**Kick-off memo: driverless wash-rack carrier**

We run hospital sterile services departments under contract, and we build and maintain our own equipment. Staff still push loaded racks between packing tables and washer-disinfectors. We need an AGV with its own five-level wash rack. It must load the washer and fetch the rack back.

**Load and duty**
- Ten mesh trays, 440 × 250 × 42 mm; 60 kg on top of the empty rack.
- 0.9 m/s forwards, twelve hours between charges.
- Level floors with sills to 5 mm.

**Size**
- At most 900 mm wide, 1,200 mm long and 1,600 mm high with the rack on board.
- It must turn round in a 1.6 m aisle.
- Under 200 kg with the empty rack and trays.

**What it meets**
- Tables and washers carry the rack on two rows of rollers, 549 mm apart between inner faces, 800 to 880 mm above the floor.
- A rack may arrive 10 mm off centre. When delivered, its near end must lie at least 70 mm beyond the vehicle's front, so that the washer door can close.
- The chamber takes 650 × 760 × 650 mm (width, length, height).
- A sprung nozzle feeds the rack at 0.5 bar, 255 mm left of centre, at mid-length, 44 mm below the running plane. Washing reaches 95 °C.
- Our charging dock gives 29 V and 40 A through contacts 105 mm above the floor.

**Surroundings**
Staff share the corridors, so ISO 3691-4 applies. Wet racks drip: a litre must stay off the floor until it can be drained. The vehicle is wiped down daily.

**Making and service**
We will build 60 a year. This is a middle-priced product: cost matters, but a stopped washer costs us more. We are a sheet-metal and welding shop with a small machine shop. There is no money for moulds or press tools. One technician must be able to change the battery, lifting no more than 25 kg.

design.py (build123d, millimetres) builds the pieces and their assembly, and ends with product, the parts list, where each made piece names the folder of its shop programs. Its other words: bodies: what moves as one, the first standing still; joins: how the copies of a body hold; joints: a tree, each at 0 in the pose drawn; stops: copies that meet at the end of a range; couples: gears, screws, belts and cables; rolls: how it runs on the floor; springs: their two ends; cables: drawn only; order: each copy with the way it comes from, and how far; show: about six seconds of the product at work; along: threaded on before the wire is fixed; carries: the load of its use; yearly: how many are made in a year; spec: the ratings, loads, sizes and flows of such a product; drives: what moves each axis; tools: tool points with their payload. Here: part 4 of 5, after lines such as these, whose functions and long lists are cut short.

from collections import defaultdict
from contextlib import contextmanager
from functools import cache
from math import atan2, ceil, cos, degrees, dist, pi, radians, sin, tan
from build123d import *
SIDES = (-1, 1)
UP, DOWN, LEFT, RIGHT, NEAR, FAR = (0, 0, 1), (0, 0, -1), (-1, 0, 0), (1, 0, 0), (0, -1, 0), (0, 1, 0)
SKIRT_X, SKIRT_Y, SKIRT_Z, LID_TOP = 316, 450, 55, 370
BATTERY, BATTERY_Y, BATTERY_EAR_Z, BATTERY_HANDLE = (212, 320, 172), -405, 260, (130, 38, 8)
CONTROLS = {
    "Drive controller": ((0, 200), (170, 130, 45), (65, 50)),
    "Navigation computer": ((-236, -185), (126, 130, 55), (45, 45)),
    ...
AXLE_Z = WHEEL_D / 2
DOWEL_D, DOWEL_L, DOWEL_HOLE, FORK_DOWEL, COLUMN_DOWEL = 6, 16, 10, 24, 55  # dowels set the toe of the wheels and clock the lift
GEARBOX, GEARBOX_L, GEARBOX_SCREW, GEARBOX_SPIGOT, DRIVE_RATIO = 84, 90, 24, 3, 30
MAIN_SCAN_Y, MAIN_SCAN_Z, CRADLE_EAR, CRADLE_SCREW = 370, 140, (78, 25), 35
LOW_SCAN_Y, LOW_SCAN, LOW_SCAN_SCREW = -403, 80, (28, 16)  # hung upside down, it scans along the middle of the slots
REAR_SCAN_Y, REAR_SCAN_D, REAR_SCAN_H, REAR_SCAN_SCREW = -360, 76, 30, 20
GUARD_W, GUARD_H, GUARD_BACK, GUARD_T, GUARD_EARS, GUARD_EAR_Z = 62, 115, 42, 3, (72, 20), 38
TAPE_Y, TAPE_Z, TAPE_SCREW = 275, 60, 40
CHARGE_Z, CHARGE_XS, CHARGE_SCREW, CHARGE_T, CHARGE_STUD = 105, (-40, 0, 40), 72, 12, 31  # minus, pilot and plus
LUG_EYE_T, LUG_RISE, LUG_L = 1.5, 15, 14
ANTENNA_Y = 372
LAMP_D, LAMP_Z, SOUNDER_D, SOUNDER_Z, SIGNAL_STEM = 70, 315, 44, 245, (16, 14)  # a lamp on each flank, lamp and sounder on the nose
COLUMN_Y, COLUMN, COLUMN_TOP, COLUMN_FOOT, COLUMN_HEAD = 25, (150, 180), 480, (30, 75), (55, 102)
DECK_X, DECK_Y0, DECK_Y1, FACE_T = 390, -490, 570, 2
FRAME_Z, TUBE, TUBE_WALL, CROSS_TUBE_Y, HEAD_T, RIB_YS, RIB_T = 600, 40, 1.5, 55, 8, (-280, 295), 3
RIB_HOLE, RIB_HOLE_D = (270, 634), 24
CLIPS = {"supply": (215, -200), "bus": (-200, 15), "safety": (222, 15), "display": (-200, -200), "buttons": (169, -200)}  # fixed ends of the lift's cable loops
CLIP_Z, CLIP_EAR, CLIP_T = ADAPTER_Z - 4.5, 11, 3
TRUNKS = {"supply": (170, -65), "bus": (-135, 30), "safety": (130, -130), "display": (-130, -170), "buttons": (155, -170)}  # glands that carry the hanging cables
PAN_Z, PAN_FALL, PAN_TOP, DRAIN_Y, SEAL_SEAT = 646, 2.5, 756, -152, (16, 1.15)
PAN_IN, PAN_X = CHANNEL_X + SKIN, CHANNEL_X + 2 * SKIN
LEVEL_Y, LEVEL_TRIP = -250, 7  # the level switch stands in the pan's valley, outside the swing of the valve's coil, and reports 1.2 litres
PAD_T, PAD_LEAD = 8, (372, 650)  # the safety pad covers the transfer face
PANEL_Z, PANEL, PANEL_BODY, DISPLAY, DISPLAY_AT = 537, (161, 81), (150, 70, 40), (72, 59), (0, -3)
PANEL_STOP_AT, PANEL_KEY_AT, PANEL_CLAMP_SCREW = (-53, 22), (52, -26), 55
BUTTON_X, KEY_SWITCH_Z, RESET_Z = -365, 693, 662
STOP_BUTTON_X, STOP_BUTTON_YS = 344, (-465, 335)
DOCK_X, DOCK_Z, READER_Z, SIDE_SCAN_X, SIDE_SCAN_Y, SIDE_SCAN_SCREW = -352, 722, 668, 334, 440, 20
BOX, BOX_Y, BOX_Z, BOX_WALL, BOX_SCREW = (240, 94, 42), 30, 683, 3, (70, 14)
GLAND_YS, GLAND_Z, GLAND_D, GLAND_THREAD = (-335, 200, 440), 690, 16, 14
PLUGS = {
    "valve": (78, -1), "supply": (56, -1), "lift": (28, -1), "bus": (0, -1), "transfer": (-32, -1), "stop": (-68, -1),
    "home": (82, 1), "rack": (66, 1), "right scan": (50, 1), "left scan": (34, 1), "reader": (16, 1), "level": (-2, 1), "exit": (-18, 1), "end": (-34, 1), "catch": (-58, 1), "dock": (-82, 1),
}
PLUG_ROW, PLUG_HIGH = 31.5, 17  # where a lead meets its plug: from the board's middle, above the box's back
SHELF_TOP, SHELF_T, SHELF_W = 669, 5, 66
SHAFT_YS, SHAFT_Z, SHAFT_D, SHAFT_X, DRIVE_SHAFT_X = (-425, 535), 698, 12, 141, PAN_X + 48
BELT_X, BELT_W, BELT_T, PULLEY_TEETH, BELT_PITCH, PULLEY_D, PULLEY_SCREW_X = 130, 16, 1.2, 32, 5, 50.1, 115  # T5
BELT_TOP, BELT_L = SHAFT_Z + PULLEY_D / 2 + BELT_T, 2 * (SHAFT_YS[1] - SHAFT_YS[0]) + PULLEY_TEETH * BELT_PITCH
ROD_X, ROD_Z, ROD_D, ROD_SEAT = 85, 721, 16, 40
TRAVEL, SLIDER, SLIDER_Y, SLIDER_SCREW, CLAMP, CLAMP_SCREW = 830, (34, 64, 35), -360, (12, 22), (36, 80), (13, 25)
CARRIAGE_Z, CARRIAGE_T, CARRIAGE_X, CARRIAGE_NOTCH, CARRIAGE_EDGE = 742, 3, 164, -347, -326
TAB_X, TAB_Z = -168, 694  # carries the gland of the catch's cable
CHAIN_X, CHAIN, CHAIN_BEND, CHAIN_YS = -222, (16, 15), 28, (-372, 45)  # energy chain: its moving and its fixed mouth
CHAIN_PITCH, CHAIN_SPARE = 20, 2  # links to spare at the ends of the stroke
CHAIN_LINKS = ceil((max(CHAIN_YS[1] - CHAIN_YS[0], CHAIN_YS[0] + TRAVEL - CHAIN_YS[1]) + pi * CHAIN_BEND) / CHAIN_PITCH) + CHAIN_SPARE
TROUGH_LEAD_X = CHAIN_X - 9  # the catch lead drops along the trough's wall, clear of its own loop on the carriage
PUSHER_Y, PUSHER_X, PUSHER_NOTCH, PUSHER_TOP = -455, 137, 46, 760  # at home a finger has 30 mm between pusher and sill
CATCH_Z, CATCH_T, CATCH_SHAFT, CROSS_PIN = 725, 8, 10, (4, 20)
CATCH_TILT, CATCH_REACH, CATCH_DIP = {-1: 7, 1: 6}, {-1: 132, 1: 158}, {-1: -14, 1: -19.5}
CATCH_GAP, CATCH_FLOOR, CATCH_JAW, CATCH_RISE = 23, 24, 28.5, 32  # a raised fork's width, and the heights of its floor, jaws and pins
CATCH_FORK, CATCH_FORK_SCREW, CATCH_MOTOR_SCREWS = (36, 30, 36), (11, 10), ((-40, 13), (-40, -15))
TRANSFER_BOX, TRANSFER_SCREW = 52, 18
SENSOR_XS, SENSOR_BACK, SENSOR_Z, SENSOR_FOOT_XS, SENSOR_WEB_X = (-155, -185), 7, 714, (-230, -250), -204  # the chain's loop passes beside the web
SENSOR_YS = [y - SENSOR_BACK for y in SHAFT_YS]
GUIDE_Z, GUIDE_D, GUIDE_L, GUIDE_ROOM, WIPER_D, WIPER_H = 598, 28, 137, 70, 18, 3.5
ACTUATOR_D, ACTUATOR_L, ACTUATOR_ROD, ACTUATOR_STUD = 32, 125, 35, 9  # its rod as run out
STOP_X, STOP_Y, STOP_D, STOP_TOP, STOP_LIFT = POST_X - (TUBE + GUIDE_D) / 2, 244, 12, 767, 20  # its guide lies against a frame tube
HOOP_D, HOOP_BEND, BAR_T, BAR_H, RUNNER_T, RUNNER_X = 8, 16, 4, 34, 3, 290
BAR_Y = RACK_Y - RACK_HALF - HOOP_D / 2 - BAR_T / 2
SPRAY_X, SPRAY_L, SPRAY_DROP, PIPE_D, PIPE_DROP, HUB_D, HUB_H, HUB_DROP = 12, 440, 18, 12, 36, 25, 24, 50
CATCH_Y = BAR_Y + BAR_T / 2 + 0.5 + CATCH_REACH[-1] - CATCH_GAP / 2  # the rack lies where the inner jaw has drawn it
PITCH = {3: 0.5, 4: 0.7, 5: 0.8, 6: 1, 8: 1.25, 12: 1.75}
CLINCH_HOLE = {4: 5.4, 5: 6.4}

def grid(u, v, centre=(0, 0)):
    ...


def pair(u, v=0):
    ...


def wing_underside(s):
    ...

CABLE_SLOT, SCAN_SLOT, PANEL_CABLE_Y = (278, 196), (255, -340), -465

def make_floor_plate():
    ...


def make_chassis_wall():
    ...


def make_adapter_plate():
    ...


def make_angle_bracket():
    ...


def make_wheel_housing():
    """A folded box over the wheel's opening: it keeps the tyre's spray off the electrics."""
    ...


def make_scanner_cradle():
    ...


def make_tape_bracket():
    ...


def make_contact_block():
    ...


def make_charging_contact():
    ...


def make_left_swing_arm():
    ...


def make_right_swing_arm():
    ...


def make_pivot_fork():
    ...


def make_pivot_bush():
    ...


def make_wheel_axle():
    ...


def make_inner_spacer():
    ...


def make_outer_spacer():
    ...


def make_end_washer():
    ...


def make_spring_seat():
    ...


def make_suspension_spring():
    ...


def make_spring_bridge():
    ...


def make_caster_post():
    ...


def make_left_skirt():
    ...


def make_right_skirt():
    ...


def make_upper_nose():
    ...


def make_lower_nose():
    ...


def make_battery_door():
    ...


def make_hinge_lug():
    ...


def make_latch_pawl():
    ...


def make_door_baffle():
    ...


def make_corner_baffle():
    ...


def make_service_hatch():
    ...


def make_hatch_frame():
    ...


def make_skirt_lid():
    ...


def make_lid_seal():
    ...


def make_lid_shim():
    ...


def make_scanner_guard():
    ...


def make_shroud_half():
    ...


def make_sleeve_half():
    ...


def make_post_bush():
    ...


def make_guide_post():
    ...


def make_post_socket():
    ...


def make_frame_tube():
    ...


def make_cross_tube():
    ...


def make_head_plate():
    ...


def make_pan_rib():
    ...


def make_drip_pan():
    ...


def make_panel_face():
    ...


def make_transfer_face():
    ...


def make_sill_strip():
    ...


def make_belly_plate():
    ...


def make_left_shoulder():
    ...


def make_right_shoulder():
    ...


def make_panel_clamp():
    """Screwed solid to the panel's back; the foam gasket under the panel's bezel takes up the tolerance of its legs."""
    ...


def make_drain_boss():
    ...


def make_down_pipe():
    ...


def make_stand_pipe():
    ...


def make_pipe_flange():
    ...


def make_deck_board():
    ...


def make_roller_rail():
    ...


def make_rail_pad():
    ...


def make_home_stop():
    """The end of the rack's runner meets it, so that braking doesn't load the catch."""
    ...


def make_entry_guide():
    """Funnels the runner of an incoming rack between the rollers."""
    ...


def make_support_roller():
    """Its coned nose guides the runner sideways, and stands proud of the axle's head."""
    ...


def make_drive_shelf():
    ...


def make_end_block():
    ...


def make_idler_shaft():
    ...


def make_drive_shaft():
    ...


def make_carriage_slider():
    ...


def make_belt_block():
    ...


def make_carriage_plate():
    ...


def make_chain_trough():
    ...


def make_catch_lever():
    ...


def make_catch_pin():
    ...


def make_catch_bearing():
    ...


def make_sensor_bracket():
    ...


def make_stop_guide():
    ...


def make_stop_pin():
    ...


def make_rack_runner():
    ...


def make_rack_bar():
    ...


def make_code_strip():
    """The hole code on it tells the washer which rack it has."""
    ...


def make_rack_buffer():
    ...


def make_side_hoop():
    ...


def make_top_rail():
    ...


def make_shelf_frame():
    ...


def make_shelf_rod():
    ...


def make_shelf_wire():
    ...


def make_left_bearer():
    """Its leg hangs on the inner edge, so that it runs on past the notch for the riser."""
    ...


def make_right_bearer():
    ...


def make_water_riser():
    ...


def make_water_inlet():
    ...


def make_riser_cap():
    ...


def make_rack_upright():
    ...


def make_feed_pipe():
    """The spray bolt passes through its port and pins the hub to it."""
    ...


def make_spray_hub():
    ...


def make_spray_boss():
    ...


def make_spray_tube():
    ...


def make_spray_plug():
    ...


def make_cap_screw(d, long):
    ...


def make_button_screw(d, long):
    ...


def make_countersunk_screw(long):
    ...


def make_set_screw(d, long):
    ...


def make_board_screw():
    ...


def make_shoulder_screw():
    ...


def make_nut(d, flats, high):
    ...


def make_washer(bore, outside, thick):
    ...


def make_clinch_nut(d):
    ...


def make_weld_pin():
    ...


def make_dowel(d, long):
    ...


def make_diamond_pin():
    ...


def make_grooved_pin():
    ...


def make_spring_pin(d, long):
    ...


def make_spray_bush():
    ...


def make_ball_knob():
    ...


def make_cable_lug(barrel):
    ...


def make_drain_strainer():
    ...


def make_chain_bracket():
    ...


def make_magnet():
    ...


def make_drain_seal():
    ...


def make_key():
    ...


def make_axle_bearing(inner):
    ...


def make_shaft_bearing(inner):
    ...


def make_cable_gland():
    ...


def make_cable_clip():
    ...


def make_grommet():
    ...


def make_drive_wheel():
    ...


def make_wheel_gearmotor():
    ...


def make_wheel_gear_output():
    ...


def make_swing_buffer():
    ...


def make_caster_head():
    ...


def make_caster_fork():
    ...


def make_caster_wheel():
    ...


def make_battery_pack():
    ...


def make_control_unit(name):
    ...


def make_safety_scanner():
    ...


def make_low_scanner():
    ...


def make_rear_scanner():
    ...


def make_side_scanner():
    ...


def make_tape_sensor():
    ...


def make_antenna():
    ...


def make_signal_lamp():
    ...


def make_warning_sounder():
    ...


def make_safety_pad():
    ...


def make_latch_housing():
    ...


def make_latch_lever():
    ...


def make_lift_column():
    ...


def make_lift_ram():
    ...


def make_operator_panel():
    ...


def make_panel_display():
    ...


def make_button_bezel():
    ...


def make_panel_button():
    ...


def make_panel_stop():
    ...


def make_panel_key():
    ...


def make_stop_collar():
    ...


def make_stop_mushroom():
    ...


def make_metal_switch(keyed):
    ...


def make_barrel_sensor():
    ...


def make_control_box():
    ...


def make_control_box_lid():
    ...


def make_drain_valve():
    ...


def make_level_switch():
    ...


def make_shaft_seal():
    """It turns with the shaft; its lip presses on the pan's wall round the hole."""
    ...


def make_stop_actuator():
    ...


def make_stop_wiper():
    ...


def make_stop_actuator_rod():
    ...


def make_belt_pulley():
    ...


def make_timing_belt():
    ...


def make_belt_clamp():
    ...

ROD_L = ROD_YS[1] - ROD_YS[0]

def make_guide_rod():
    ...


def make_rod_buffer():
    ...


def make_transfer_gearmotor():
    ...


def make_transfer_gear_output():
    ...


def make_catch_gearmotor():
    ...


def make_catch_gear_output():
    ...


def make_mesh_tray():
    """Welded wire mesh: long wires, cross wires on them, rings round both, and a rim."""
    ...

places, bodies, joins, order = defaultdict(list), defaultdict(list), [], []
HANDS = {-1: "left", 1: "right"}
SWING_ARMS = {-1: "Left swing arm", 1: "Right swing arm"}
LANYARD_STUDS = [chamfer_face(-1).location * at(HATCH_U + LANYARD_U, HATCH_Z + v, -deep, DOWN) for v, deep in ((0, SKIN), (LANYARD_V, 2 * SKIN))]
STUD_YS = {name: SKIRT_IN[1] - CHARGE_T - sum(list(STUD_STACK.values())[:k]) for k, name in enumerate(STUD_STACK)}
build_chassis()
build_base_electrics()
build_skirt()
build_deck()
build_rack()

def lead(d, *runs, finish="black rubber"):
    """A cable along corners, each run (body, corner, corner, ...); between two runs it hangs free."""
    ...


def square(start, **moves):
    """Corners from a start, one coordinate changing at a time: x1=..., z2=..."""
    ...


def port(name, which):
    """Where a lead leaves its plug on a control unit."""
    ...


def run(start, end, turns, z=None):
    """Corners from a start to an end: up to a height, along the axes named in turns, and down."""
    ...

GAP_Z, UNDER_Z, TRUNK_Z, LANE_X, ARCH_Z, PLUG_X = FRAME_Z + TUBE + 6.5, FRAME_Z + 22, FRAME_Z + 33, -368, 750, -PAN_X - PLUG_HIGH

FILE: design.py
def over_tube(s, y):
    """Outward between a frame tube and the pan."""
    return [(s * 135, y, UNDER_Z), (s * 182, y, GAP_Z), (s * 246, y, GAP_Z)]


def plug(name):
    u, edge = PLUGS[name]
    return PLUG_X, BOX_Y - u, BOX_Z + edge * PLUG_ROW


def into_plug(name):
    x, y, z = plug(name)
    return [(x + 40, y, FRAME_Z + 12), (x, y, FRAME_Z + 12), (x, y, z)]


def from_plug(name, lane):
    return square(plug(name), z1=ARCH_Z, x2=LANE_X, z3=lane)


def rail_sensor(name, x, y, gland_y, k):
    """Through its gland, under the chain's trough, and up to the sensor from below."""
    z, under, low, way = GLAND_Z + 1.6 * k, SHELF_TOP - 6, SHELF_TOP + 5, 1 if y > gland_y else -1
    turn = gland_y - 3 * way * k
    return lead(3, ("deck", *from_plug(name, z), (LANE_X, gland_y, z), (-270, gland_y, z), (-248, turn, under), *square((x, turn, under), y1=gland_y + 22 * way),
                    *square((x, gland_y + 45 * way, low), y1=y, z2=CARRIAGE_Z - 52)))


def stop_side(s, y, way):
    """Where a lead meets the contact block of a stop button."""
    return s * (STOP_BUTTON_X + 3.4) + 7.5 * way[0], y + 7.5 * way[1], 742


def from_panel(x, y, z=UNDER_Z):
    return square((x, y, PANEL_Z + PANEL_BODY[1] / 2), z1=z)


def through_clip(name, source):
    """Up from a control unit, through its clip under the adapter plate, and down into the loop."""
    start, (x, y) = port(source, name), CLIPS[name]
    way = 1 if y > start[1] else -1
    jog = [(start[0], y - 100 * way, CLIP_Z), (x, y - 40 * way, CLIP_Z)] if abs(x - start[0]) > 1 else []
    return "base", *square(start, z1=CLIP_Z), *jog, *square((x, y + 34 * way, CLIP_Z), z1=300)


def charge_lead(k, d, end, finish="black rubber", apart=0):
    """From a contact's lug, under the floor plate and up through its slot; the thin pilot lead keeps apart from the other two."""
    x, y, z = lug = (CHARGE_XS[k], STUD_YS["Cable lug"] - LUG_L, CHARGE_Z + LUG_RISE)
    *under, slot = square((x, y - 50, z - apart), y1=298 + 7 * k, x2=CABLE_SLOT[0] - 4 + 6 * k, y3=CABLE_SLOT[1])
    return lead(d, ("base", lug, (x, y - 15, z), *under, *run(slot, end, "yx", 296 + apart)), finish=finish)


def to_panel(x):
    return from_panel(x, PANEL_CABLE_Y)[::-1]


DRIVES, COMPUTER, SAFETY, CONVERTER, CONTACTOR, DECK_CONTACTOR, FUSES, RELAY, MAIN = CONTROLS
RED = "red rubber"
base_cables = [
    # Power
    lead(8, ("base", (75, BATTERY_Y - 18, 190), *run((150, BATTERY_Y - 18, 190), port(FUSES, "plus"), "yx")), finish=RED),
    lead(8, ("base", (75, BATTERY_Y - 7, 190), *run((140, BATTERY_Y - 7, 190), port(FUSES, "minus"), "yx"))),
    lead(8, ("base", *run(port(FUSES, "contactor"), port(CONTACTOR, "in"), "y", 268)), finish=RED),
    lead(8, ("base", *run(port(CONTACTOR, "out"), port(DRIVES, "plus"), "yx", 304)), finish=RED),
    lead(8, ("base", *run(port(FUSES, "drives"), port(DRIVES, "minus"), "yx", 290))),
    lead(5, ("base", *run(port(FUSES, "deck"), port(CONTACTOR, "deck"), "y", 262)), finish=RED),
    lead(5, ("base", *square(port(CONTACTOR, "deck out"), z1=262, y2=-275), *square(port(DECK_CONTACTOR, "in"), z1=262, y2=-310)[::-1]), finish=RED),
    lead(5, ("base", *square(port(FUSES, "main relay"), z1=242), *square(port(MAIN, "fuses"), z1=242)[::-1]), finish=RED),
    lead(4, ("base", *square(port(MAIN, "brake release"), z1=314), *run((231, port(MAIN, "brake release")[1], 314), port(DRIVES, "brake release"), "yx"))),
    lead(5, ("base", *run(port(FUSES, "safety"), port(SAFETY, "supply"), "y", port(SAFETY, "supply")[2]))),
    lead(5, ("base", *run(port(FUSES, "converter"), port(CONVERTER, "in"), "yx", 322))),
    lead(5, ("base", *run(port(CONVERTER, "out"), port(COMPUTER, "supply"), "y", 255))),
    # Charging
    charge_lead(0, 8, port(FUSES, "charge minus")),
    charge_lead(1, 3, port(RELAY, "pilot"), apart=10),
    charge_lead(2, 8, port(RELAY, "in"), RED),
    lead(8, ("base", *run(port(RELAY, "out"), port(FUSES, "charge plus"), "y", 254)), finish=RED),
    lead(3, ("base", *run(port(SAFETY, "charging"), port(RELAY, "charging"), "y", 296))),
    # Safety
    lead(4, ("base", *run(port(SAFETY, "coil"), port(CONTACTOR, "coil"), "y"))),
    lead(4, ("base", *square(port(SAFETY, "deck coil"), z1=324, y2=-325), *square(port(DECK_CONTACTOR, "coil"), z1=324)[::-1])),
    *[lead(4, ("base", *run(port(SAFETY, which), port(DRIVES, which), "x"))) for which in ("torque off", "speed")],
    lead(4, ("base", *run(port(SAFETY, "computer"), port(COMPUTER, "safety"), "xy"))),
    lead(5, ("base", *square((20, MAIN_SCAN_Y - 50, 172), y1=292, z2=250), *run((20, 220, 250), port(SAFETY, "main scan"), "xy"))),
    lead(5, ("base", *square((12, LOW_SCAN_Y + LOW_SCAN / 2, 140), y1=SCAN_SLOT[1]), *run((port(SAFETY, "low scan")[0], SCAN_SLOT[1], 140), port(SAFETY, "low scan"), "y", 308))),
    # Warning signals
    lead(3, ("base", *square(port(SAFETY, "left lamp"), z1=LAMP_Z, x2=-280, y3=0, x4=SIGNAL_STEM[1] - SKIRT_X))),
    lead(3, ("base", *square(port(SAFETY, "right lamp"), z1=340, y2=60, x3=280, z4=LAMP_Z, y5=0, x6=SKIRT_X - SIGNAL_STEM[1]))),
    lead(3, ("base", *square(port(SAFETY, "nose lamp"), y1=305, x2=0, z3=LAMP_Z, y4=SKIRT_Y - SIGNAL_STEM[1]))),
    lead(3, ("base", *square(port(SAFETY, "sounder"), y1=318, x2=100), *square((60, 318, SOUNDER_Z), x1=0, y2=SKIRT_Y - SIGNAL_STEM[1]))),
    # Navigation
    lead(4, ("base", *run(port(COMPUTER, "drives"), port(DRIVES, "computer"), "yx", 264))),
    lead(4, ("base", *square((-20, MAIN_SCAN_Y - 50, 172), y1=292, z2=278), *run((-20, 220, 278), port(COMPUTER, "main scan"), "xy"))),
    lead(4, ("base", *square((-12, LOW_SCAN_Y + LOW_SCAN / 2, 140), y1=SCAN_SLOT[1], x2=-SCAN_SLOT[0], z3=port(COMPUTER, "low scan")[2]), port(COMPUTER, "low scan"))),
    lead(4, ("base", *square((0, REAR_SCAN_Y, LID_TOP + GUARD_T), z1=352), (-60, -412, 352), *square((-165, -412, 352), z1=300), *square(port(COMPUTER, "rear scan"), y1=-290, z2=300)[::-1])),
    lead(3, ("base", *square((0, ANTENNA_Y, LID_TOP - 12), z1=335, x2=-150), *square(port(COMPUTER, "antenna"), z1=335, y2=240)[::-1])),
    lead(4, ("base", *square((-68, TAPE_Y - 20, TAPE_Z), z1=148), *square(port(COMPUTER, "tape"), z1=252, y2=CABLE_SLOT[1], z3=148, x4=-130)[::-1])),
    *[lead(10, (f"{HANDS[s]} arm", (s * 48, -120, AXLE_Z), (x, -120, AXLE_Z), (x, -85, AXLE_Z + 12)), ("base", *square((x, 60, 115), y1=y, z2=z))) for s in SIDES for x, y, z in [port(DRIVES, HANDS[s])]],
]
lift_cables = [
    lead(6, through_clip("supply", DECK_CONTACTOR), ("deck", *square((*TRUNKS["supply"], 265), z1=TRUNK_Z), *over_tube(-1, -65), *into_plug("supply")), finish=RED),
    lead(6, through_clip("bus", COMPUTER), ("deck", (-178, -30, 275), (-178, -30, 400), *square((*TRUNKS["bus"], 520), z1=GAP_Z, x2=-246), *into_plug("bus"))),
    lead(6, through_clip("safety", SAFETY), ("deck", (185, -110, 290), (185, -110, 400), *square((*TRUNKS["safety"], 520), z1=TRUNK_Z, y2=-380), (10, PANEL_CABLE_Y, 628), to_panel(10)[1])),
    lead(6, through_clip("display", COMPUTER), ("deck", (-165, -95, 265), (-165, -95, 400), *square((*TRUNKS["display"], 520), z1=TRUNK_Z, y2=-380), (-4, PANEL_CABLE_Y, 628), to_panel(-4)[1])),
    lead(6, through_clip("buttons", MAIN), ("deck", (154, -100, 280), (154, -100, 385), *square((*TRUNKS["buttons"], 480), z1=TRUNK_Z, y2=-400), (20, PANEL_CABLE_Y - 5, 630), from_panel(20, PANEL_CABLE_Y - 5)[0])),
]
CHAIN_ZS = (CARRIAGE_Z - CHAIN[1] / 2, CARRIAGE_Z - CHAIN[1] / 2 - 2 * CHAIN_BEND)
MOVING_MOUTH, FIXED_MOUTH = ((CHAIN_X, y, z) for y, z in zip(CHAIN_YS, CHAIN_ZS))
deck_cables = [
    lead(5, ("deck", *square((6.2 - COLUMN[0] / 2, 2, 560), x1=-98, z2=UNDER_Z), *over_tube(-1, 2), *into_plug("lift"))),
    lead(4, ("deck", (-56, DRAIN_Y, 612), (-95, DRAIN_Y, 612), *over_tube(-1, -90), *into_plug("valve"))),
    lead(4, ("deck", *square((STOP_X - ACTUATOR_D / 2, STOP_Y, GUIDE_Z - ACTUATOR_L + 12), x1=40, y2=153, z3=UNDER_Z), *over_tube(-1, 153), *into_plug("stop"))),
    lead(6, ("deck", *square((PAN_X + 28, SHAFT_YS[1] - 162, SHAFT_Z), y1=112, z2=UNDER_Z, x3=285), *over_tube(1, 112)[::-1], *over_tube(-1, 112), *into_plug("transfer"))),
    lead(4, ("deck", *from_plug("catch", 704), (LANE_X, GLAND_YS[1], 704), (-335, GLAND_YS[1], GLAND_Z), *square((TROUGH_LEAD_X, GLAND_YS[1], GLAND_Z), y1=160), *square(FIXED_MOUTH, y1=120)[::-1]),
         ("carriage", *square(MOVING_MOUTH, y1=CARRIAGE_EDGE + 22, z2=TAB_Z, y3=CHAIN_YS[0], x4=-40, z5=CATCH_Z - 16))),
    *[rail_sensor(name, x, y, gland_y, k) for names, y, gland_y in ((("home", "rack"), SENSOR_YS[0], GLAND_YS[0]), (("end", "exit"), SENSOR_YS[1], GLAND_YS[2])) for name, x, k in zip(names, SENSOR_XS, (1, -1))],
    lead(3, ("deck", *square(plug("level"), z1=ARCH_Z, x2=LANE_X - 6, z3=630, y4=LEVEL_Y, x5=-285), *over_tube(-1, LEVEL_Y)[::-1], (-95, LEVEL_Y, 612), (-8, LEVEL_Y, 612))),
    *[lead(3, ("deck", *from_plug(name, z), (LANE_X, 460, z), *square((DOCK_X, 495, z), y1=DECK_Y1 - 42))) for name, z in (("dock", DOCK_Z), ("reader", READER_Z))],
    lead(4, ("deck", *from_plug("left scan", 650), (LANE_X, 380, 650), *square((-SIDE_SCAN_X, SIDE_SCAN_Y, 650), z1=wing_underside(-1).origin.Z))),
    lead(4, ("deck", *from_plug("right scan", 630), *square((LANE_X, 270, 630), x1=-285), *over_tube(-1, 270)[::-1], *over_tube(1, 270), (RIB_HOLE[0], 270, RIB_HOLE[1]), (RIB_HOLE[0], 380, RIB_HOLE[1]),
             *square((SIDE_SCAN_X, SIDE_SCAN_Y, 634), z1=wing_underside(1).origin.Z))),
    lead(3, ("deck", *from_panel(3, -471, TRUNK_Z + 4), *over_tube(1, -471)[1:], *square((290, -471, PAD_LEAD[1]), x1=PAD_LEAD[0], y2=DECK_Y1)), finish="yellow rubber"),
    lead(3, ("deck", *from_panel(-18, -471), *over_tube(-1, -471), *square((-285, -471, UNDER_Z), x1=BUTTON_X, z2=RESET_Z - 8))),
    lead(3, ("deck", *from_panel(-18, -465), *over_tube(-1, -465), *square((-285, -465, UNDER_Z), x1=-334, z2=KEY_SWITCH_Z, x3=BUTTON_X + 8))),
    *[lead(4, ("deck", *from_panel(s * 20, -459), *over_tube(s, -459), *square((s * 285, -459, UNDER_Z), x1=s * 318), (s * 318, STOP_BUTTON_YS[0], 742), stop_side(s, STOP_BUTTON_YS[0], (-s, 0))), finish="yellow rubber") for s in SIDES],
    *[lead(4, ("deck", *square(stop_side(s, STOP_BUTTON_YS[0], FAR), y1=-420), (s * 381, -380, 735), (s * 381, 250, 735), *square(stop_side(s, STOP_BUTTON_YS[1], NEAR), y1=290)[::-1]), finish="yellow rubber") for s in SIDES],
]
# The catch's cable rolls in a bought energy chain, 560 long, which lies in the trough. Its links are drawn as one strand
energy_chain = {"d": CHAIN[1], "finish": "black plastic", "through": [["deck", list(FIXED_MOUTH), list(NEAR)], ["carriage", list(MOVING_MOUTH), list(FAR)]]}
lanyard = lead(1, ("base", *((stud * Pos(0, 0, out)).position for stud, outs in zip(LANYARD_STUDS, ((8, 60), (60, 8))) for out in outs)), finish="stainless steel")


if __name__ == "__main__":
    assembly = Compound(children=[
        places["Floor plate"][0] * make_floor_plate(),  # Floor plate-1
        *[place * make_dowel(DOWEL_D, DOWEL_L) for place in places["Dowel pin"]],  # Dowel pin
        *[place * make_diamond_pin() for place in places["Diamond pin"]],  # Diamond pin
        *[place * make_chassis_wall() for place in places["Chassis wall"]],  # Chassis wall
        *[place * make_clinch_nut(5) for place in places["Clinch nut M5"]],  # Clinch nut M5
        *[place * make_angle_bracket() for place in places["Angle bracket"]],  # Angle bracket
        *[place * make_cap_screw(5, 10) for place in places["Cap screw M5x10, thread lock"]],  # Cap screw M5x10, thread lock
        *[place * make_cap_screw(5, 16) for place in places["Cap screw M5x16"]],  # Cap screw M5x16
        places["Drive controller"][0] * make_control_unit("Drive controller"),  # Drive controller-1
        places["Navigation computer"][0] * make_control_unit("Navigation computer"),  # Navigation computer-1
        places["Safety controller"][0] * make_control_unit("Safety controller"),  # Safety controller-1
        places["Voltage converter"][0] * make_control_unit("Voltage converter"),  # Voltage converter-1
        places["Drive contactor"][0] * make_control_unit("Drive contactor"),  # Drive contactor-1
        places["Deck contactor"][0] * make_control_unit("Deck contactor"),  # Deck contactor-1
        places["Fuse block"][0] * make_control_unit("Fuse block"),  # Fuse block-1
        places["Charge relay"][0] * make_control_unit("Charge relay"),  # Charge relay-1
        places["Main relay"][0] * make_control_unit("Main relay"),  # Main relay-1
        *[place * make_cap_screw(4, 16) for place in places["Cap screw M4x16"]],  # Cap screw M4x16
        *[place * make_pivot_fork() for place in places["Pivot fork"]],  # Pivot fork
        *[place * make_cap_screw(8, 25) for place in places["Cap screw M8x25"]],  # Cap screw M8x25
        *[place * make_swing_buffer() for place in places["Swing buffer"]],  # Swing buffer
        places["Left swing arm"][0] * make_left_swing_arm(),  # Left swing arm-1
        places["Right swing arm"][0] * make_right_swing_arm(),  # Right swing arm-1
        *[place * make_pivot_bush() for place in places["Pivot bush"]],  # Pivot bush
        *[place * make_axle_bearing(False) for place in places["Axle bearing outer ring"]],  # Axle bearing outer ring
        *[place * make_axle_bearing(True) for place in places["Axle bearing inner ring"]],  # Axle bearing inner ring
        *[place * make_outer_spacer() for place in places["Outer spacer"]],  # Outer spacer
        *[place * make_inner_spacer() for place in places["Inner spacer"]],  # Inner spacer
        *[place * make_wheel_axle() for place in places["Wheel axle"]],  # Wheel axle
        *[place * make_key() for place in places["Axle key"]],  # Axle key
        *[place * make_wheel_gearmotor() for place in places["Wheel gearmotor"]],  # Wheel gearmotor
        *[place * make_wheel_gear_output() for place in places["Wheel gear output"]],  # Wheel gear output
        *[place * make_cap_screw(6, 55) for place in places["Cap screw M6x55"]],  # Cap screw M6x55
        *[place * make_spring_seat() for place in places["Spring seat"]],  # Spring seat
        *[place * make_cap_screw(6, 45) for place in places["Cap screw M6x45"]],  # Cap screw M6x45
        *[place * make_drive_wheel() for place in places["Drive wheel"]],  # Drive wheel
        *[place * make_end_washer() for place in places["End washer"]],  # End washer
        *[place * make_cap_screw(8, 20) for place in places["Cap screw M8x20, thread lock"]],  # Cap screw M8x20, thread lock
        *[place * make_dowel(12, 65) for place in places["Pivot pin"]],  # Pivot pin
        *[place * make_set_screw(5, 8) for place in places["Set screw M5x8, thread lock"]],  # Set screw M5x8, thread lock
        *[place * make_suspension_spring() for place in places["Suspension spring"]],  # Suspension spring
        *[place * make_spring_bridge() for place in places["Spring bridge"]],  # Spring bridge
        *[place * make_cap_screw(6, 12) for place in places["Cap screw M6x12, thread lock"]],  # Cap screw M6x12, thread lock
        *[place * make_wheel_housing() for place in places["Wheel housing"]],  # Wheel housing
        *[place * make_caster_post() for place in places["Caster post"]],  # Caster post
        *[place * make_cap_screw(12, 25) for place in places["Cap screw M12x25, thread lock"]],  # Cap screw M12x25, thread lock
        *[place * make_caster_head() for place in places["Caster head"]],  # Caster head
        *[place * make_caster_fork() for place in places["Caster fork"]],  # Caster fork
        *[place * make_caster_wheel() for place in places["Caster wheel"]],  # Caster wheel
        places["Scanner cradle"][0] * make_scanner_cradle(),  # Scanner cradle-1
        places["Safety scanner"][0] * make_safety_scanner(),  # Safety scanner-1
        places["Low scanner"][0] * make_low_scanner(),  # Low scanner-1
        places["Tape bracket"][0] * make_tape_bracket(),  # Tape bracket-1
        places["Tape sensor"][0] * make_tape_sensor(),  # Tape sensor-1
        places["Stand pipe"][0] * make_stand_pipe(),  # Stand pipe-1
        places["Pipe flange"][0] * make_pipe_flange(),  # Pipe flange-1
        *[place * make_button_screw(4, 12) for place in places["Button screw M4x12, nylon patch"]],  # Button screw M4x12, nylon patch
        places["Battery pack"][0] * make_battery_pack(),  # Battery pack-1
        places["Battery door"][0] * make_battery_door(),  # Battery door-1
        *[place * make_hinge_lug() for place in places["Hinge lug"]],  # Hinge lug
        *[place * make_door_baffle() for place in places["Door baffle"]],  # Door baffle
        places["Latch housing"][0] * make_latch_housing(),  # Latch housing-1
        places["Latch lever"][0] * make_latch_lever(),  # Latch lever-1
        *[place * make_nut(16, 24, 8) for place in places["Panel nut M16"]],  # Panel nut M16
        places["Latch pawl"][0] * make_latch_pawl(),  # Latch pawl-1
        places["Pawl washer"][0] * make_washer(4.3, 12, 1),  # Pawl washer-1
        *[place * make_button_screw(4, 10) for place in places["Button screw M4x10, nylon patch"]],  # Button screw M4x10, nylon patch
        *[place * make_grooved_pin() for place in places["Hinge pin"]],  # Hinge pin
        places["Adapter plate"][0] * make_adapter_plate(),  # Adapter plate-1
        *[place * make_cable_clip() for place in places["Cable clip"]],  # Cable clip
        *[place * make_button_screw(4, 8) for place in places["Button screw M4x8, thread lock"]],  # Button screw M4x8, thread lock
        *[place * make_countersunk_screw(12) for place in places["Countersunk screw M5x12"]],  # Countersunk screw M5x12
        *[place * make_post_bush() for place in places["Post bush"]],  # Post bush
        places["Left skirt"][0] * make_left_skirt(),  # Left skirt-1
        places["Hatch frame"][0] * make_hatch_frame(),  # Hatch frame-1
        *[place * make_magnet() for place in places["Hatch magnet"]],  # Hatch magnet
        places["Service hatch"][0] * make_service_hatch(),  # Service hatch-1
        *[place * make_weld_pin() for place in places["Lanyard stud"]],  # Lanyard stud
        *[place * make_corner_baffle() for place in places["Corner baffle"]],  # Corner baffle
        *[place * make_signal_lamp() for place in places["Signal lamp"]],  # Signal lamp
        places["Warning sounder"][0] * make_warning_sounder(),  # Warning sounder-1
        places["Right skirt"][0] * make_right_skirt(),  # Right skirt-1
        places["Upper nose"][0] * make_upper_nose(),  # Upper nose-1
        places["Lower nose"][0] * make_lower_nose(),  # Lower nose-1
        places["Contact block"][0] * make_contact_block(),  # Contact block-1
        *[place * make_charging_contact() for place in places["Charging contact"]],  # Charging contact
        *[place * make_washer(8.4, 16, 1.6) for place in places["Washer M8"]],  # Washer M8
        *[place * make_nut(8, 13, 4) for place in places["Thin nut M8"]],  # Thin nut M8
        *[place * make_cable_lug(8) for place in places["Cable lug"]],  # Cable lug
        places["Pilot lug"][0] * make_cable_lug(4),  # Pilot lug-1
        *[place * make_washer(8.4, 18, 2) for place in places["Spring washer M8"]],  # Spring washer M8
        *[place * make_nut(8, 13, 6.8) for place in places["Nut M8"]],  # Nut M8
        *[place * make_button_screw(5, 16) for place in places["Button screw M5x16"]],  # Button screw M5x16
        *[place * make_button_screw(5, 8) for place in places["Button screw M5x8, thread lock"]],  # Button screw M5x8, thread lock
        *[place * make_shroud_half() for place in places["Shroud half"]],  # Shroud half
        places["Lid shim"][0] * make_lid_shim(),  # Lid shim-1
        places["Skirt lid"][0] * make_skirt_lid(),  # Skirt lid-1
        places["Lid seal"][0] * make_lid_seal(),  # Lid seal-1
        places["Scanner guard"][0] * make_scanner_guard(),  # Scanner guard-1
        places["Rear scanner"][0] * make_rear_scanner(),  # Rear scanner-1
        places["Antenna"][0] * make_antenna(),  # Antenna-1
        *[place * make_nut(12, 18, 6) for place in places["Sensor nut M12"]],  # Sensor nut M12
        *[place * make_frame_tube() for place in places["Frame tube"]],  # Frame tube
        *[place * make_cross_tube() for place in places["Cross tube"]],  # Cross tube
        places["Head plate"][0] * make_head_plate(),  # Head plate-1
        *[place * make_post_socket() for place in places["Post socket"]],  # Post socket
        *[place * make_pan_rib() for place in places["Pan rib"]],  # Pan rib
        places["Drip pan"][0] * make_drip_pan(),  # Drip pan-1
        *[place * make_drain_boss() for place in places["Drain boss"]],  # Drain boss
        places["Stop guide"][0] * make_stop_guide(),  # Stop guide-1
        *[place * make_drive_shelf() for place in places["Drive shelf"]],  # Drive shelf
        places["Chain trough"][0] * make_chain_trough(),  # Chain trough-1
        *[place * make_rail_pad() for place in places["Rail pad"]],  # Rail pad
        places["Belly plate"][0] * make_belly_plate(),  # Belly plate-1
        *[place * make_clinch_nut(4) for place in places["Clinch nut M4"]],  # Clinch nut M4
        *[place * make_nut(GLAND_D, 24, 8) for place in places["Gland nut"]],  # Gland nut
        *[place * make_sleeve_half() for place in places["Sleeve half"]],  # Sleeve half
        places["Panel face"][0] * make_panel_face(),  # Panel face-1
        places["Sill strip"][0] * make_sill_strip(),  # Sill strip-1
        places["Transfer face"][0] * make_transfer_face(),  # Transfer face-1
        *[place * make_guide_rod() for place in places["Guide rod"]],  # Guide rod
        *[place * make_carriage_slider() for place in places["Carriage slider"]],  # Carriage slider
        *[place * make_rod_buffer() for place in places["Rod buffer"]],  # Rod buffer
        *[place * make_end_block() for place in places["End block"]],  # End block
        *[place * make_shaft_bearing(False) for place in places["Shaft bearing outer ring"]],  # Shaft bearing outer ring
        *[place * make_shaft_bearing(True) for place in places["Shaft bearing inner ring"]],  # Shaft bearing inner ring
        *[place * make_set_screw(6, 16) for place in places["Tension screw"]],  # Tension screw
        places["Idler shaft"][0] * make_idler_shaft(),  # Idler shaft-1
        *[place * make_belt_pulley() for place in places["Belt pulley"]],  # Belt pulley
        *[place * make_washer(5.3, 15, 2) for place in places["Thick washer M5"]],  # Thick washer M5
        *[place * make_cap_screw(5, 70) for place in places["Cap screw M5x70, thread lock"]],  # Cap screw M5x70, thread lock
        *[place * make_timing_belt() for place in places["Timing belt"]],  # Timing belt
        places["Drive shaft"][0] * make_drive_shaft(),  # Drive shaft-1
        places["Shaft seal"][0] * make_shaft_seal(),  # Shaft seal-1
        places["Transfer gearmotor"][0] * make_transfer_gearmotor(),  # Transfer gearmotor-1
        places["Transfer gear output"][0] * make_transfer_gear_output(),  # Transfer gear output-1
        *[place * make_sensor_bracket() for place in places["Sensor bracket"]],  # Sensor bracket
        *[place * make_barrel_sensor() for place in places["End switch"]],  # End switch
        *[place * make_barrel_sensor() for place in places["Rack sensor"]],  # Rack sensor
        *[place * make_cap_screw(5, 8) for place in places["Cap screw M5x8, thread lock"]],  # Cap screw M5x8, thread lock
        *[place * make_belt_clamp() for place in places["Belt clamp"]],  # Belt clamp
        *[place * make_belt_block() for place in places["Belt block"]],  # Belt block
        places["Catch bearing"][0] * make_catch_bearing(),  # Catch bearing-1
        places["Catch lever"][0] * make_catch_lever(),  # Catch lever-1
        *[place * make_catch_pin() for place in places["Catch pin"]],  # Catch pin
        places["Catch gearmotor"][0] * make_catch_gearmotor(),  # Catch gearmotor-1
        places["Catch gear output"][0] * make_catch_gear_output(),  # Catch gear output-1
        places["Carriage plate"][0] * make_carriage_plate(),  # Carriage plate-1
        places["Cross pin"][0] * make_spring_pin(*CROSS_PIN),  # Cross pin-1
        *[place * make_chain_bracket() for place in places["Chain bracket"]],  # Chain bracket
        *[place * make_cable_gland() for place in places["Cable gland"]],  # Cable gland
        *[place * make_button_screw(4, 30) for place in places["Button screw M4x30"]],  # Button screw M4x30
        *[place * make_roller_rail() for place in places["Roller rail"]],  # Roller rail
        *[place * make_support_roller() for place in places["Support roller"]],  # Support roller
        *[place * make_shoulder_screw() for place in places["Roller axle"]],  # Roller axle
        *[place * make_home_stop() for place in places["Home stop"]],  # Home stop
        *[place * make_entry_guide() for place in places["Entry guide"]],  # Entry guide
        places["Grommet"][0] * make_grommet(),  # Grommet-1
        places["Level switch"][0] * make_level_switch(),  # Level switch-1
        *[place * make_drain_seal() for place in places["Drain seal"]],  # Drain seal
        places["Drain valve"][0] * make_drain_valve(),  # Drain valve-1

        places["Drain strainer"][0] * make_drain_strainer(),  # Drain strainer-1
        places["Down pipe"][0] * make_down_pipe(),  # Down pipe-1
        places["Stop actuator"][0] * make_stop_actuator(),  # Stop actuator-1
        places["Stop actuator rod"][0] * make_stop_actuator_rod(),  # Stop actuator rod-1
        places["Stop pin"][0] * make_stop_pin(),  # Stop pin-1
        places["Stop wiper"][0] * make_stop_wiper(),  # Stop wiper-1
        places["Control box"][0] * make_control_box(),  # Control box-1
        places["Deck board"][0] * make_deck_board(),  # Deck board-1
        *[place * make_board_screw() for place in places["Board screw"]],  # Board screw
        places["Control box lid"][0] * make_control_box_lid(),  # Control box lid-1
        *[place * make_button_screw(4, 6) for place in places["Button screw M4x6, nylon patch"]],  # Button screw M4x6, nylon patch
        places["Key switch"][0] * make_metal_switch(True),  # Key switch-1
        places["Reset button"][0] * make_metal_switch(False),  # Reset button-1
        places["Docking sensor"][0] * make_barrel_sensor(),  # Docking sensor-1
        places["RFID reader"][0] * make_barrel_sensor(),  # RFID reader-1
        places["Safety pad"][0] * make_safety_pad(),  # Safety pad-1
        places["Operator panel"][0] * make_operator_panel(),  # Operator panel-1
        places["Panel display"][0] * make_panel_display(),  # Panel display-1
        places["Panel stop button"][0] * make_panel_stop(),  # Panel stop button-1
        places["Panel key switch"][0] * make_panel_key(),  # Panel key switch-1
        places["On button"][0] * make_panel_button(),  # On button-1
        places["Off button"][0] * make_panel_button(),  # Off button-1
        places["Brake button"][0] * make_panel_button(),  # Brake button-1
        *[place * make_button_bezel() for place in places["Button bezel"]],  # Button bezel
        places["Panel clamp"][0] * make_panel_clamp(),  # Panel clamp-1
        places["Left shoulder"][0] * make_left_shoulder(),  # Left shoulder-1
        *[place * make_stop_collar() for place in places["Stop button collar"]],  # Stop button collar
        *[place * make_stop_mushroom() for place in places["Stop button"]],  # Stop button
        *[place * make_side_scanner() for place in places["Side scanner"]],  # Side scanner
        places["Right shoulder"][0] * make_right_shoulder(),  # Right shoulder-1
        *[place * make_guide_post() for place in places["Guide post"]],  # Guide post
        *[place * make_set_screw(6, 6) for place in places["Post screw, thread lock"]],  # Post screw, thread lock
        places["Lift column"][0] * make_lift_column(),  # Lift column-1
        places["Lift ram"][0] * make_lift_ram(),  # Lift ram-1
        *[place * make_cap_screw(8, 16) for place in places["Cap screw M8x16"]],  # Cap screw M8x16
        *[place * make_rack_runner() for place in places["Rack runner"]],  # Rack runner
        *[place * make_rack_bar() for place in places["Rack bar"]],  # Rack bar
        *[place * make_side_hoop() for place in places["Side hoop"]],  # Side hoop
        places["Water riser"][0] * make_water_riser(),  # Water riser-1
        places["Riser cap"][0] * make_riser_cap(),  # Riser cap-1
        places["Rack upright"][0] * make_rack_upright(),  # Rack upright-1
        places["Water inlet"][0] * make_water_inlet(),  # Water inlet-1
        *[place * make_ball_knob() for place in places["Ball knob"]],  # Ball knob
        *[place * make_top_rail() for place in places["Top rail"]],  # Top rail
        *[place * make_left_bearer() for place in places["Left bearer"]],  # Left bearer
        *[place * make_right_bearer() for place in places["Right bearer"]],  # Right bearer
        *[place * make_weld_pin() for place in places["Shelf stop"]],  # Shelf stop
        *[place * make_feed_pipe() for place in places["Feed pipe"]],  # Feed pipe
        places["Code strip"][0] * make_code_strip(),  # Code strip-1
        *[place * make_rack_buffer() for place in places["Rack buffer"]],  # Rack buffer
        *[place * make_spray_hub() for place in places["Spray hub"]],  # Spray hub
        *[place * make_spray_boss() for place in places["Spray boss"]],  # Spray boss
        *[place * make_spray_tube() for place in places["Spray tube"]],  # Spray tube
        *[place * make_spray_plug() for place in places["Spray plug"]],  # Spray plug
        *[place * make_spring_pin(2, PIPE_D) for place in places["Plug pin"]],  # Plug pin
        *[place * make_spray_bush() for place in places["Spray bush"]],  # Spray bush
        *[place * make_button_screw(4, 45) for place in places["Spray bolt"]],  # Spray bolt
        *[place * make_nut(4, 7, 3.2) for place in places["Nut M4"]],  # Nut M4
        *[place * make_shelf_frame() for place in places["Shelf frame"]],  # Shelf frame
        *[place * make_shelf_rod() for place in places["Shelf rod"]],  # Shelf rod
        *[place * make_shelf_wire() for place in places["Shelf wire"]],  # Shelf wire
        *[place * make_mesh_tray() for place in places["Mesh tray"]],  # Mesh tray
    ])

STEEL, BRIGHT, BLACK, ALUMINIUM = "brushed stainless steel", "polished stainless steel", "black plastic", "aluminium"
S304, S316, S303, A5052, A6061, POM = "stainless steel 304", "stainless steel 316", "stainless steel 303", "aluminium 5052-H32", "aluminium 6061-T6", "acetal (POM)"


def thread(male, d, start, end, pitch=None):
    return {"male": male, "d": d, "pitch": pitch or PITCH[d], "from": list(start), "to": list(end)}


def tapped_holes(spots, d, z0, z1):
    return [thread(False, d, (x, y, z0), (x, y, z1)) for x, y in spots]


def stem(d, z0, z1, pitch=None):
    return [thread(True, d, (0, 0, z0), (0, 0, z1), pitch)]


def made(material, finish, *names):
    return {name: {"folder": name.lower().replace(" ", "_"), "material": material, "finish": finish} for name in names}


def bought(what, finish, material, grams, threads=(), **more):
    return {"bought": what, "finish": finish, "material": material, "grams": grams, **({"threads": list(threads)} if threads else {}), **more}


def standard(size):
    return {"bought": size, "finish": "stainless steel", "material": S304}


WHEEL_DRIVE = "brushless gear motor 24 V 200 W, 17 N m at 100 rpm, hypoid hollow-shaft gearing, spring brake, two-channel encoder"
TRANSFER_DRIVE = "worm gear motor 24 V 50 W, 4 N m at 40 rpm, sealed hollow shaft, brake, encoder, suppressed"
CATCH_DRIVE = "sealed worm gear motor 24 V 12 W 10 rpm, 5 N m, self-locking, cross-drilled shaft with absolute encoder, suppressed, IP67"
LIFT_DRIVE = "lifting column 24 V 80 W 2000 N, 100 mm stroke, self-locking screw, Hall encoder, limit switches"
STOP_DRIVE = f"inline linear actuator 24 V 8 W 50 N, 30 mm/s, {STOP_LIFT} mm stroke, self-locking screw, two limit switches, suppressed, IP67"
CASTER = "swivel caster 75 x 41, conductive rubber tread, M12 stem"
PANEL_UNIT = "operator panel with bezel gasket: 3.5 inch display, emergency stop button, on, off and brake buttons, key switch"
STOP_UNIT, LATCH_UNIT, BOX_UNIT = "emergency stop button 16 mm, two channels, IP67", "lever compression latch M16", "sealed enclosure 240 x 94 x 42 with brass inserts and split membrane entries"
CONTROL_KINDS = {
    "Drive controller": ("dual brushless motor controller 24 V 2 x 20 A with brake outputs, brake release input, encoder inputs and outputs, and safe torque off", 900),
    "Navigation computer": ("fanless navigation computer 12 V 25 W with CAN, Ethernet and Wi-Fi", 1100),
    "Safety controller": ("safety controller 24 V with two-channel stop, scanner, pad and encoder inputs, two monitored contactor outputs, signal outputs and Ethernet", 450),
    "Voltage converter": ("DC converter 24 V to 12 V 5 A", 250),
    "Drive contactor": ("two-pole safety contactor 24 V 60 A with mirror contact and coil diode", 400),
    "Deck contactor": ("safety contactor 24 V 25 A with mirror contact, early-make precharge contact through 4.7 ohm, and coil diode", 220),
    "Fuse block": ("fuse block with minus bar: 50 A main, 60 A charge, 10 A deck, 7.5 A controls, 3 A buttons and brake release", 200),
    "Charge relay": ("power relay 24 V 70 A with coil diode and signal contact", 120),
    "Main relay": ("latching main relay 24 V 16 A with set and reset coils and coil diodes", 90),
}
BARRELS = {
    "End switch": "inductive limit switch M12 24 V, factor 1, range 4 mm", "Rack sensor": "photoelectric sensor M12 24 V",
    "Docking sensor": "photoelectric docking sensor M12 24 V", "RFID reader": "RFID read head M12 24 V",
}

pieces = {
    **made(A5052, ALUMINIUM, "Floor plate", "Chassis wall", "Adapter plate", "Scanner cradle", "Tape bracket", "Angle bracket", "Wheel housing"),
    **made(A6061, ALUMINIUM, *SWING_ARMS.values(), "Pivot fork", "Caster post", "Spring seat", "Outer spacer"),
    **made(A6061, "clear anodised aluminium", "End block", "Belt block"),
    **made(A6061, "black anodised", "Roller rail"),
    **made("steel C45", "blackened steel", "Wheel axle"),
    **made("phosphor bronze", "bronze", "Pivot bush"),
    **made("copper", "silver", "Charging contact"),
    **made("spring steel", "zinc steel", "Suspension spring"),
    **made(S303, "stainless steel", "Inner spacer", "End washer", "Idler shaft", "Drive shaft"),
    **made(S304, STEEL, "Left skirt", "Right skirt", "Upper nose", "Lower nose", "Battery door", "Hatch frame", "Skirt lid", "Lid shim", "Hinge lug", "Latch pawl",
           "Spring bridge", "Shroud half", "Sleeve half", "Frame tube", "Cross tube", "Head plate", "Pan rib", "Panel face", "Transfer face", "Sill strip", "Belly plate",
           "Left shoulder", "Right shoulder", "Panel clamp", "Drive shelf", "Carriage plate", "Catch lever", "Sensor bracket", "Stop spring", "Chain trough"),
    **made("stainless steel 430", STEEL, "Service hatch"),
    **made(S304, BRIGHT, "Guide post", "Post socket", "Scanner guard", "Catch pin"),
    **made(S316, STEEL, "Drip pan", "Drain boss", "Stop guide", "Stop pin", "Rack runner", "Rack bar", "Code strip", "Rail pad", "Down pipe", "Stand pipe", "Pipe flange"),
    **made(S316, BRIGHT, "Side hoop", "Top rail", "Shelf frame", "Shelf rod", "Shelf wire", "Left bearer", "Right bearer", "Water riser", "Riser cap", "Water inlet", "Rack upright", "Feed pipe", "Spray boss", "Spray tube"),
    **made(POM, BLACK, "Post bush", "Support roller", "Contact block", "Rack buffer", "Spray hub", "Spray plug", "Home stop", "Entry guide"),
    **made(POM, "white plastic", "Carriage slider", "Catch bearing"),
    **made(A5052, "#1c1c1e paint", "Door baffle", "Corner baffle"),
    **made("FR4", "green plastic", "Deck board"),
    **{name: standard("ISO4762 " + name.split()[2].strip(",")) for name in places if name.startswith("Cap screw")},
    **{name: standard("ISO7380 " + name.split()[2].strip(",")) for name in places if name.startswith("Button screw")},
    "Countersunk screw M5x12": standard("ISO10642 M5x12"),
    "Spray bolt": standard("ISO7380 M4x45"),
    "Post screw, thread lock": standard("ISO4026 M6x6"),
    "Set screw M5x8, thread lock": standard("ISO4026 M5x8"),
    "Tension screw": standard("ISO4026 M6x16"),
    "Board screw": standard("TAPPING 2.9x9.5"),
    "Nut M4": standard("ISO4032 M4"),
    "Nut M8": {"bought": "ISO4032 M8", "finish": "brass", "material": "brass"},
    "Thin nut M8": {"bought": "ISO4035 M8", "finish": "brass", "material": "brass"},
    "Washer M8": standard("ISO7089 M8"),
    "Spring washer M8": bought("conical spring washer DIN 6796 M8", "stainless steel", S304, 3),
    "Cable lug": bought("angled crimp cable lug M8, 10 mm2", "silver", "copper", 7),
    "Pilot lug": bought("angled crimp cable lug M8, 1.5 mm2", "silver", "copper", 4),
    "Sensor nut M12": standard("ISO4035 M12x1"),
    "Gland nut": standard("ISO4035 M16x1.5"),
    "Panel nut M16": standard("ISO4035 M16x1"),
    "Thick washer M5": bought("thick washer DIN 7349 M5", "stainless steel", S304, 2.4),
    "Large washer M6": bought("large washer ISO 7093 M6", "stainless steel", S304, 2.8),
    "Pawl washer": bought("large washer ISO 7093 M4", "stainless steel", S304, 1),
    # Hardened nuts, the type that is sold for stainless sheet
    **{f"Clinch nut M{d}": {**standard(f"CLINCH M{d}"), "material": "stainless steel 420"} for d in CLINCH_HOLE},
    "Dowel pin": {"bought": "ISO2338 6x16"},
    "Diamond pin": bought("diamond locating pin DIN 6321 C, head 6 g6 x 7, shank 4 n6, hardened and ground", "steel", "tool steel O1", 2),
    "Pivot pin": {"bought": "ISO2338 12x65"},
    "Hinge pin": bought("half-length grooved pin ISO 8745 6x16", "stainless steel", S303, 3.5),
    "Axle bearing inner ring": {"bought": "BEARING 6304 2RS"},
    "Axle bearing outer ring": {"bought": "BEARING 6304 2RS"},
    "Cable gland": bought("split cable gland M16 x 1.5 for leads with their plugs on, IP68", BLACK, "PA6", 9, stem(GLAND_D, 0, -GLAND_THREAD, 1.5)),
    "Hatch magnet": {"bought": "MAGNET 6x3"},
    "Drain seal": {"bought": "ORING 12x1.5", "finish": "black rubber", "material": "rubber EPDM"},
    "Plug pin": bought("spring pin ISO 8752 2x12", "stainless steel", S316, 0.2),
    "Cross pin": bought("spring pin ISO 8752 4x20", "stainless steel", S304, 1.3),
    "Spray bush": bought("flanged plain bush 4 x 5.5 x 3, for hot water", "#c9b98a plastic", "PEEK", 0.1),
    "Ball knob": bought("stainless ball knob 20 with M6 stud", BRIGHT, S316, 34, stem(6, 0, -7.5)),
    "Lanyard stud": bought("weld pin ISO 13918 UT 4x8", "stainless steel", S304, 1),
    "Lid seal": bought("U edge seal for 1.5 mm sheet, self-adhesive, joined to a ring", "black rubber", "rubber EPDM", 55),
    "Drain strainer": bought("slotted hat strainer 20", "stainless steel", S316, 6),
    "Chain bracket": bought(f"end bracket, sold in pairs with its energy chain {CHAIN[0]} x {CHAIN[1]}, R{CHAIN_BEND}, {CHAIN_LINKS} links of {CHAIN_PITCH}", BLACK, "PA6", 5),
    "Shelf stop": bought("weld pin ISO 13918 UT 4x8", "stainless steel", S316, 1),
    "Cable clip": bought("P-clip for 6 mm cable, M4", BLACK, "PA6", 0.6),
    "Grommet": bought("open grommet for a 24 mm hole in 3 mm sheet", "black rubber", "rubber EPDM", 2),
    "Roller axle": bought("shoulder screw ISO 7379 8x10 M6, thread lock", "stainless steel", S304, 11, stem(6, 0, -11)),
    "Axle key": bought("parallel key DIN 6885 A 6x6x32", "steel", "steel C45", 9),
    "Shaft bearing inner ring": bought("sealed stainless flanged ball bearing F6901", "stainless steel", "stainless steel 420", 4),
    "Shaft bearing outer ring": bought("sealed stainless flanged ball bearing F6901", "stainless steel", "stainless steel 420", 8),
    "Drive wheel": bought("drive wheel 200 x 50, foam-filled non-marking tyre on a keyed aluminium hub", "grey rubber", A6061, 1500),
    "Wheel gearmotor": bought(WHEEL_DRIVE, "dark grey paint", "aluminium A380", 4200, tapped_holes(grid(GEARBOX_SCREW, GEARBOX_SCREW), 6, 0, -14)),
    "Wheel gear output": bought(WHEEL_DRIVE, "steel", "alloy steel 42CrMo4", 180),
    "Swing buffer": bought("polyurethane buffer 25 x 40, 90 Shore A, with M6 stud", "black rubber", "TPU", 30, stem(6, 0, 7)),
    "Caster head": bought(CASTER, "zinc steel", "mild steel S235", 140, stem(12, 0, 18)),
    "Caster fork": bought(CASTER, "zinc steel", "mild steel S235", 200),
    "Caster wheel": bought(CASTER, "grey rubber", "PP", 160),
    "Battery pack": bought("LiFePO4 battery pack 25.6 V 90 Ah with BMS protection, thermistor and handles", "#28323c paint", "steel DC01", 24000),
    **{name: bought(kind, "dark grey paint", A6061, grams, tapped_holes([(s * u, s * v) for s in SIDES], 4, 0, 10)) for name, (kind, grams) in CONTROL_KINDS.items() for u, v in [CONTROLS[name][2]]},
    "Safety scanner": bought("safety laser scanner 24 V, 240 degrees, PL d", "yellow paint", "aluminium A380", 700, tapped_holes(pair(CRADLE_SCREW), 5, 0, 10)),
    "Low scanner": bought("compact safety laser scanner 24 V, 270 degrees, PL d, IP65", BLACK, "aluminium A380", 500, tapped_holes(grid(*LOW_SCAN_SCREW), 4, 0, -10)),
    "Rear scanner": bought("low-profile laser scanner 12 V", BLACK, "PC", 190, tapped_holes(pair(REAR_SCAN_SCREW), 4, 0, 10)),
    "Side scanner": bought("side laser scanner 24 V, vertical fan", BLACK, "PC", 250, tapped_holes(pair(SIDE_SCAN_SCREW), 4, 0, 10)),
    "Tape sensor": bought("magnetic guide sensor 12 V for 25 mm tape", BLACK, "ABS", 250, tapped_holes(pair(TAPE_SCREW), 4, 0, -10)),
    "Antenna": bought("Wi-Fi puck antenna, M12 stud", BLACK, "ASA", 60, stem(12, 0, -12, 1)),
    "Signal lamp": bought("flat amber LED signal lamp 24 V 1 W with gasket, M16 stem, IP67", "#e8a020 plastic", "PC", 40, stem(SIGNAL_STEM[0], 0, -SIGNAL_STEM[1], 1)),
    "Warning sounder": bought("piezo sounder 24 V 0.5 W, 85 dB, with gasket, M16 stem, IP67", BLACK, "PA6", 25, stem(SIGNAL_STEM[0], 0, -SIGNAL_STEM[1], 1)),
    "Safety pad": bought(f"pressure-sensitive safety bumper pad ISO 13856-3, {PAD_T} thick, made to outline, self-adhesive, four-wire lead, IP67", "grey rubber", "rubber NBR", 1000),
    "Latch housing": bought(LATCH_UNIT, "#303032 plastic", "zinc", 50, stem(16, 0, -14, 1)),
    "Latch lever": bought(LATCH_UNIT, BLACK, "zinc", 40, tapped_holes([(0, 0)], 4, -21, -9)),
    "Lift column": bought(LIFT_DRIVE, ALUMINIUM, "aluminium 6063-T6", 4500, tapped_holes(grid(*COLUMN_FOOT), 8, 0, 18)),
    "Lift ram": bought(LIFT_DRIVE, ALUMINIUM, "aluminium 6063-T6", 3000),
    "Operator panel": bought(PANEL_UNIT, "#8c8c8c plastic", "PC", 350, tapped_holes(pair(PANEL_CLAMP_SCREW), 4, -40, -30)),
    "Panel display": bought(PANEL_UNIT, "#f4f6ff plastic", "glass", 30),
    "Panel stop button": bought(PANEL_UNIT, "#b8202c plastic", "PC", 8),
    "Panel key switch": bought(PANEL_UNIT, "chrome", "zinc", 4),
    "On button": bought(PANEL_UNIT, "#2f5a40 plastic", "PC", 2),
    "Off button": bought(PANEL_UNIT, "#80282f plastic", "PC", 2),
    "Brake button": bought(PANEL_UNIT, "#a08c3c plastic", "PC", 2),
    "Button bezel": bought(PANEL_UNIT, BLACK, "PC", 1),
    "Stop button collar": bought(STOP_UNIT, "#b0a020 plastic", "PA6", 18, stem(16, 0, -12, 1)),
    "Stop button": bought(STOP_UNIT, "#c81e28 plastic", "PA6", 6),
    "Key switch": bought("stainless key switch 16 mm, IP67", "chrome", S304, 30, stem(16, 0, -30, 1)),
    "Reset button": bought("stainless push button 16 mm, IP67", "chrome", S304, 25, stem(16, 0, -30, 1)),
    **{name: bought(kind, "stainless steel", S304, 25, stem(12, 0, -48, 1)) for name, kind in BARRELS.items()},
    "Control box": bought(BOX_UNIT, "light grey plastic", "PC V0", 170, tapped_holes(pair(*BOX_SCREW), 4, 0, 5.5) + tapped_holes(grid(BOX[0] / 2 - 6, BOX[1] / 2 - 6), 4, BOX[2] - BOX_WALL, BOX[2] - 15)),
    "Control box lid": bought(BOX_UNIT, "light grey plastic", "PC V0", 80),
    "Drain valve": bought("solenoid drain valve 24 V 6 W, 7 mm bore", "stainless steel", S316, 260, stem(12, 0, 10, 1.5)),
    "Level switch": bought("optical level switch M12 24 V, IP67", "stainless steel", S316, 45, stem(12, 0, 10, 1.5)),
    "Stop actuator": bought(STOP_DRIVE, "stainless steel", S304, 340, stem(20, 0, 10, 1.5)),
    "Stop actuator rod": bought(STOP_DRIVE, "stainless steel", S304, 35, stem(6, ACTUATOR_ROD, ACTUATOR_ROD + ACTUATOR_STUD)),
    "Stop wiper": bought("rod wiper 12 x 18 x 3.5/5", "black rubber", "rubber EPDM", 2),
    "Belt pulley": bought("timing pulley T5, 32 teeth, for 16 mm belt, bore 12, hard anodised", ALUMINIUM, A6061, 110, [thread(False, 5, (15, 0, PULLEY_SCREW_X - BELT_X), (6, 0, PULLEY_SCREW_X - BELT_X))]),
    "Timing belt": bought(f"open-ended polyurethane toothed belt T5 x {BELT_W}, {BELT_L} long, stainless cords", "#d8d8d0 rubber", "TPU", 80),
    "Belt clamp": bought("clamp plate for T5 x 16 belt, 8 teeth for each end, anodised", ALUMINIUM, A6061, 56, tapped_holes(grid(*CLAMP_SCREW), 4, 0, -8)),
    "Guide rod": bought(f"hardened and ground stainless guide rod {ROD_D} h6 x {ROD_L:g}", "chrome", "stainless steel 420", 1520),
    "Rod buffer": bought("rubber buffer ring 16 x 24 x 4", "black rubber", "rubber EPDM", 1),
    "Shaft seal": bought("V-ring axial lip seal V-12A", "black rubber", "rubber EPDM", 0.5),
    "Transfer gearmotor": bought(TRANSFER_DRIVE, "dark grey paint", "aluminium A380", 1300, tapped_holes(grid(TRANSFER_SCREW, TRANSFER_SCREW), 4, 0, 10)),
    "Transfer gear output": bought(TRANSFER_DRIVE, "stainless steel", S303, 80),
    "Catch gearmotor": bought(CATCH_DRIVE, "black paint", A6061, 330, tapped_holes(CATCH_MOTOR_SCREWS, 4, CARRIAGE_Z - CATCH_Z, CARRIAGE_Z - CATCH_Z - 10)),
    "Catch gear output": bought(CATCH_DRIVE, "stainless steel", S303, 20),
    "Mesh tray": bought("wire mesh sterilising tray 440 x 250 x 42", "stainless steel", S304, 550, prop=True),
}


def hinge(name, parent, point, axis, **more):
    return {"name": name, "type": "hinge", "on": parent, "moves": name, "at": list(point), "axis": list(axis), **more}


def slide(name, parent, body, point, axis, reach, **more):
    return {"name": name, "type": "slide", "on": parent, "moves": body, "at": list(point), "axis": list(axis), "range": reach, **more}


PUSH_PLAY = BAR_Y - BAR_T / 2 - PUSHER_Y - CARRIAGE_T  # the carriage runs this far before its pushers meet the rack's bar
FIRST_STROKE = 420
REGRIP, FORK_PLAY = CATCH_Y + CATCH_REACH[1] - BAR_Y, (CATCH_GAP - BAR_T) / 2  # the bar in the middle of the far fork, and its room each way
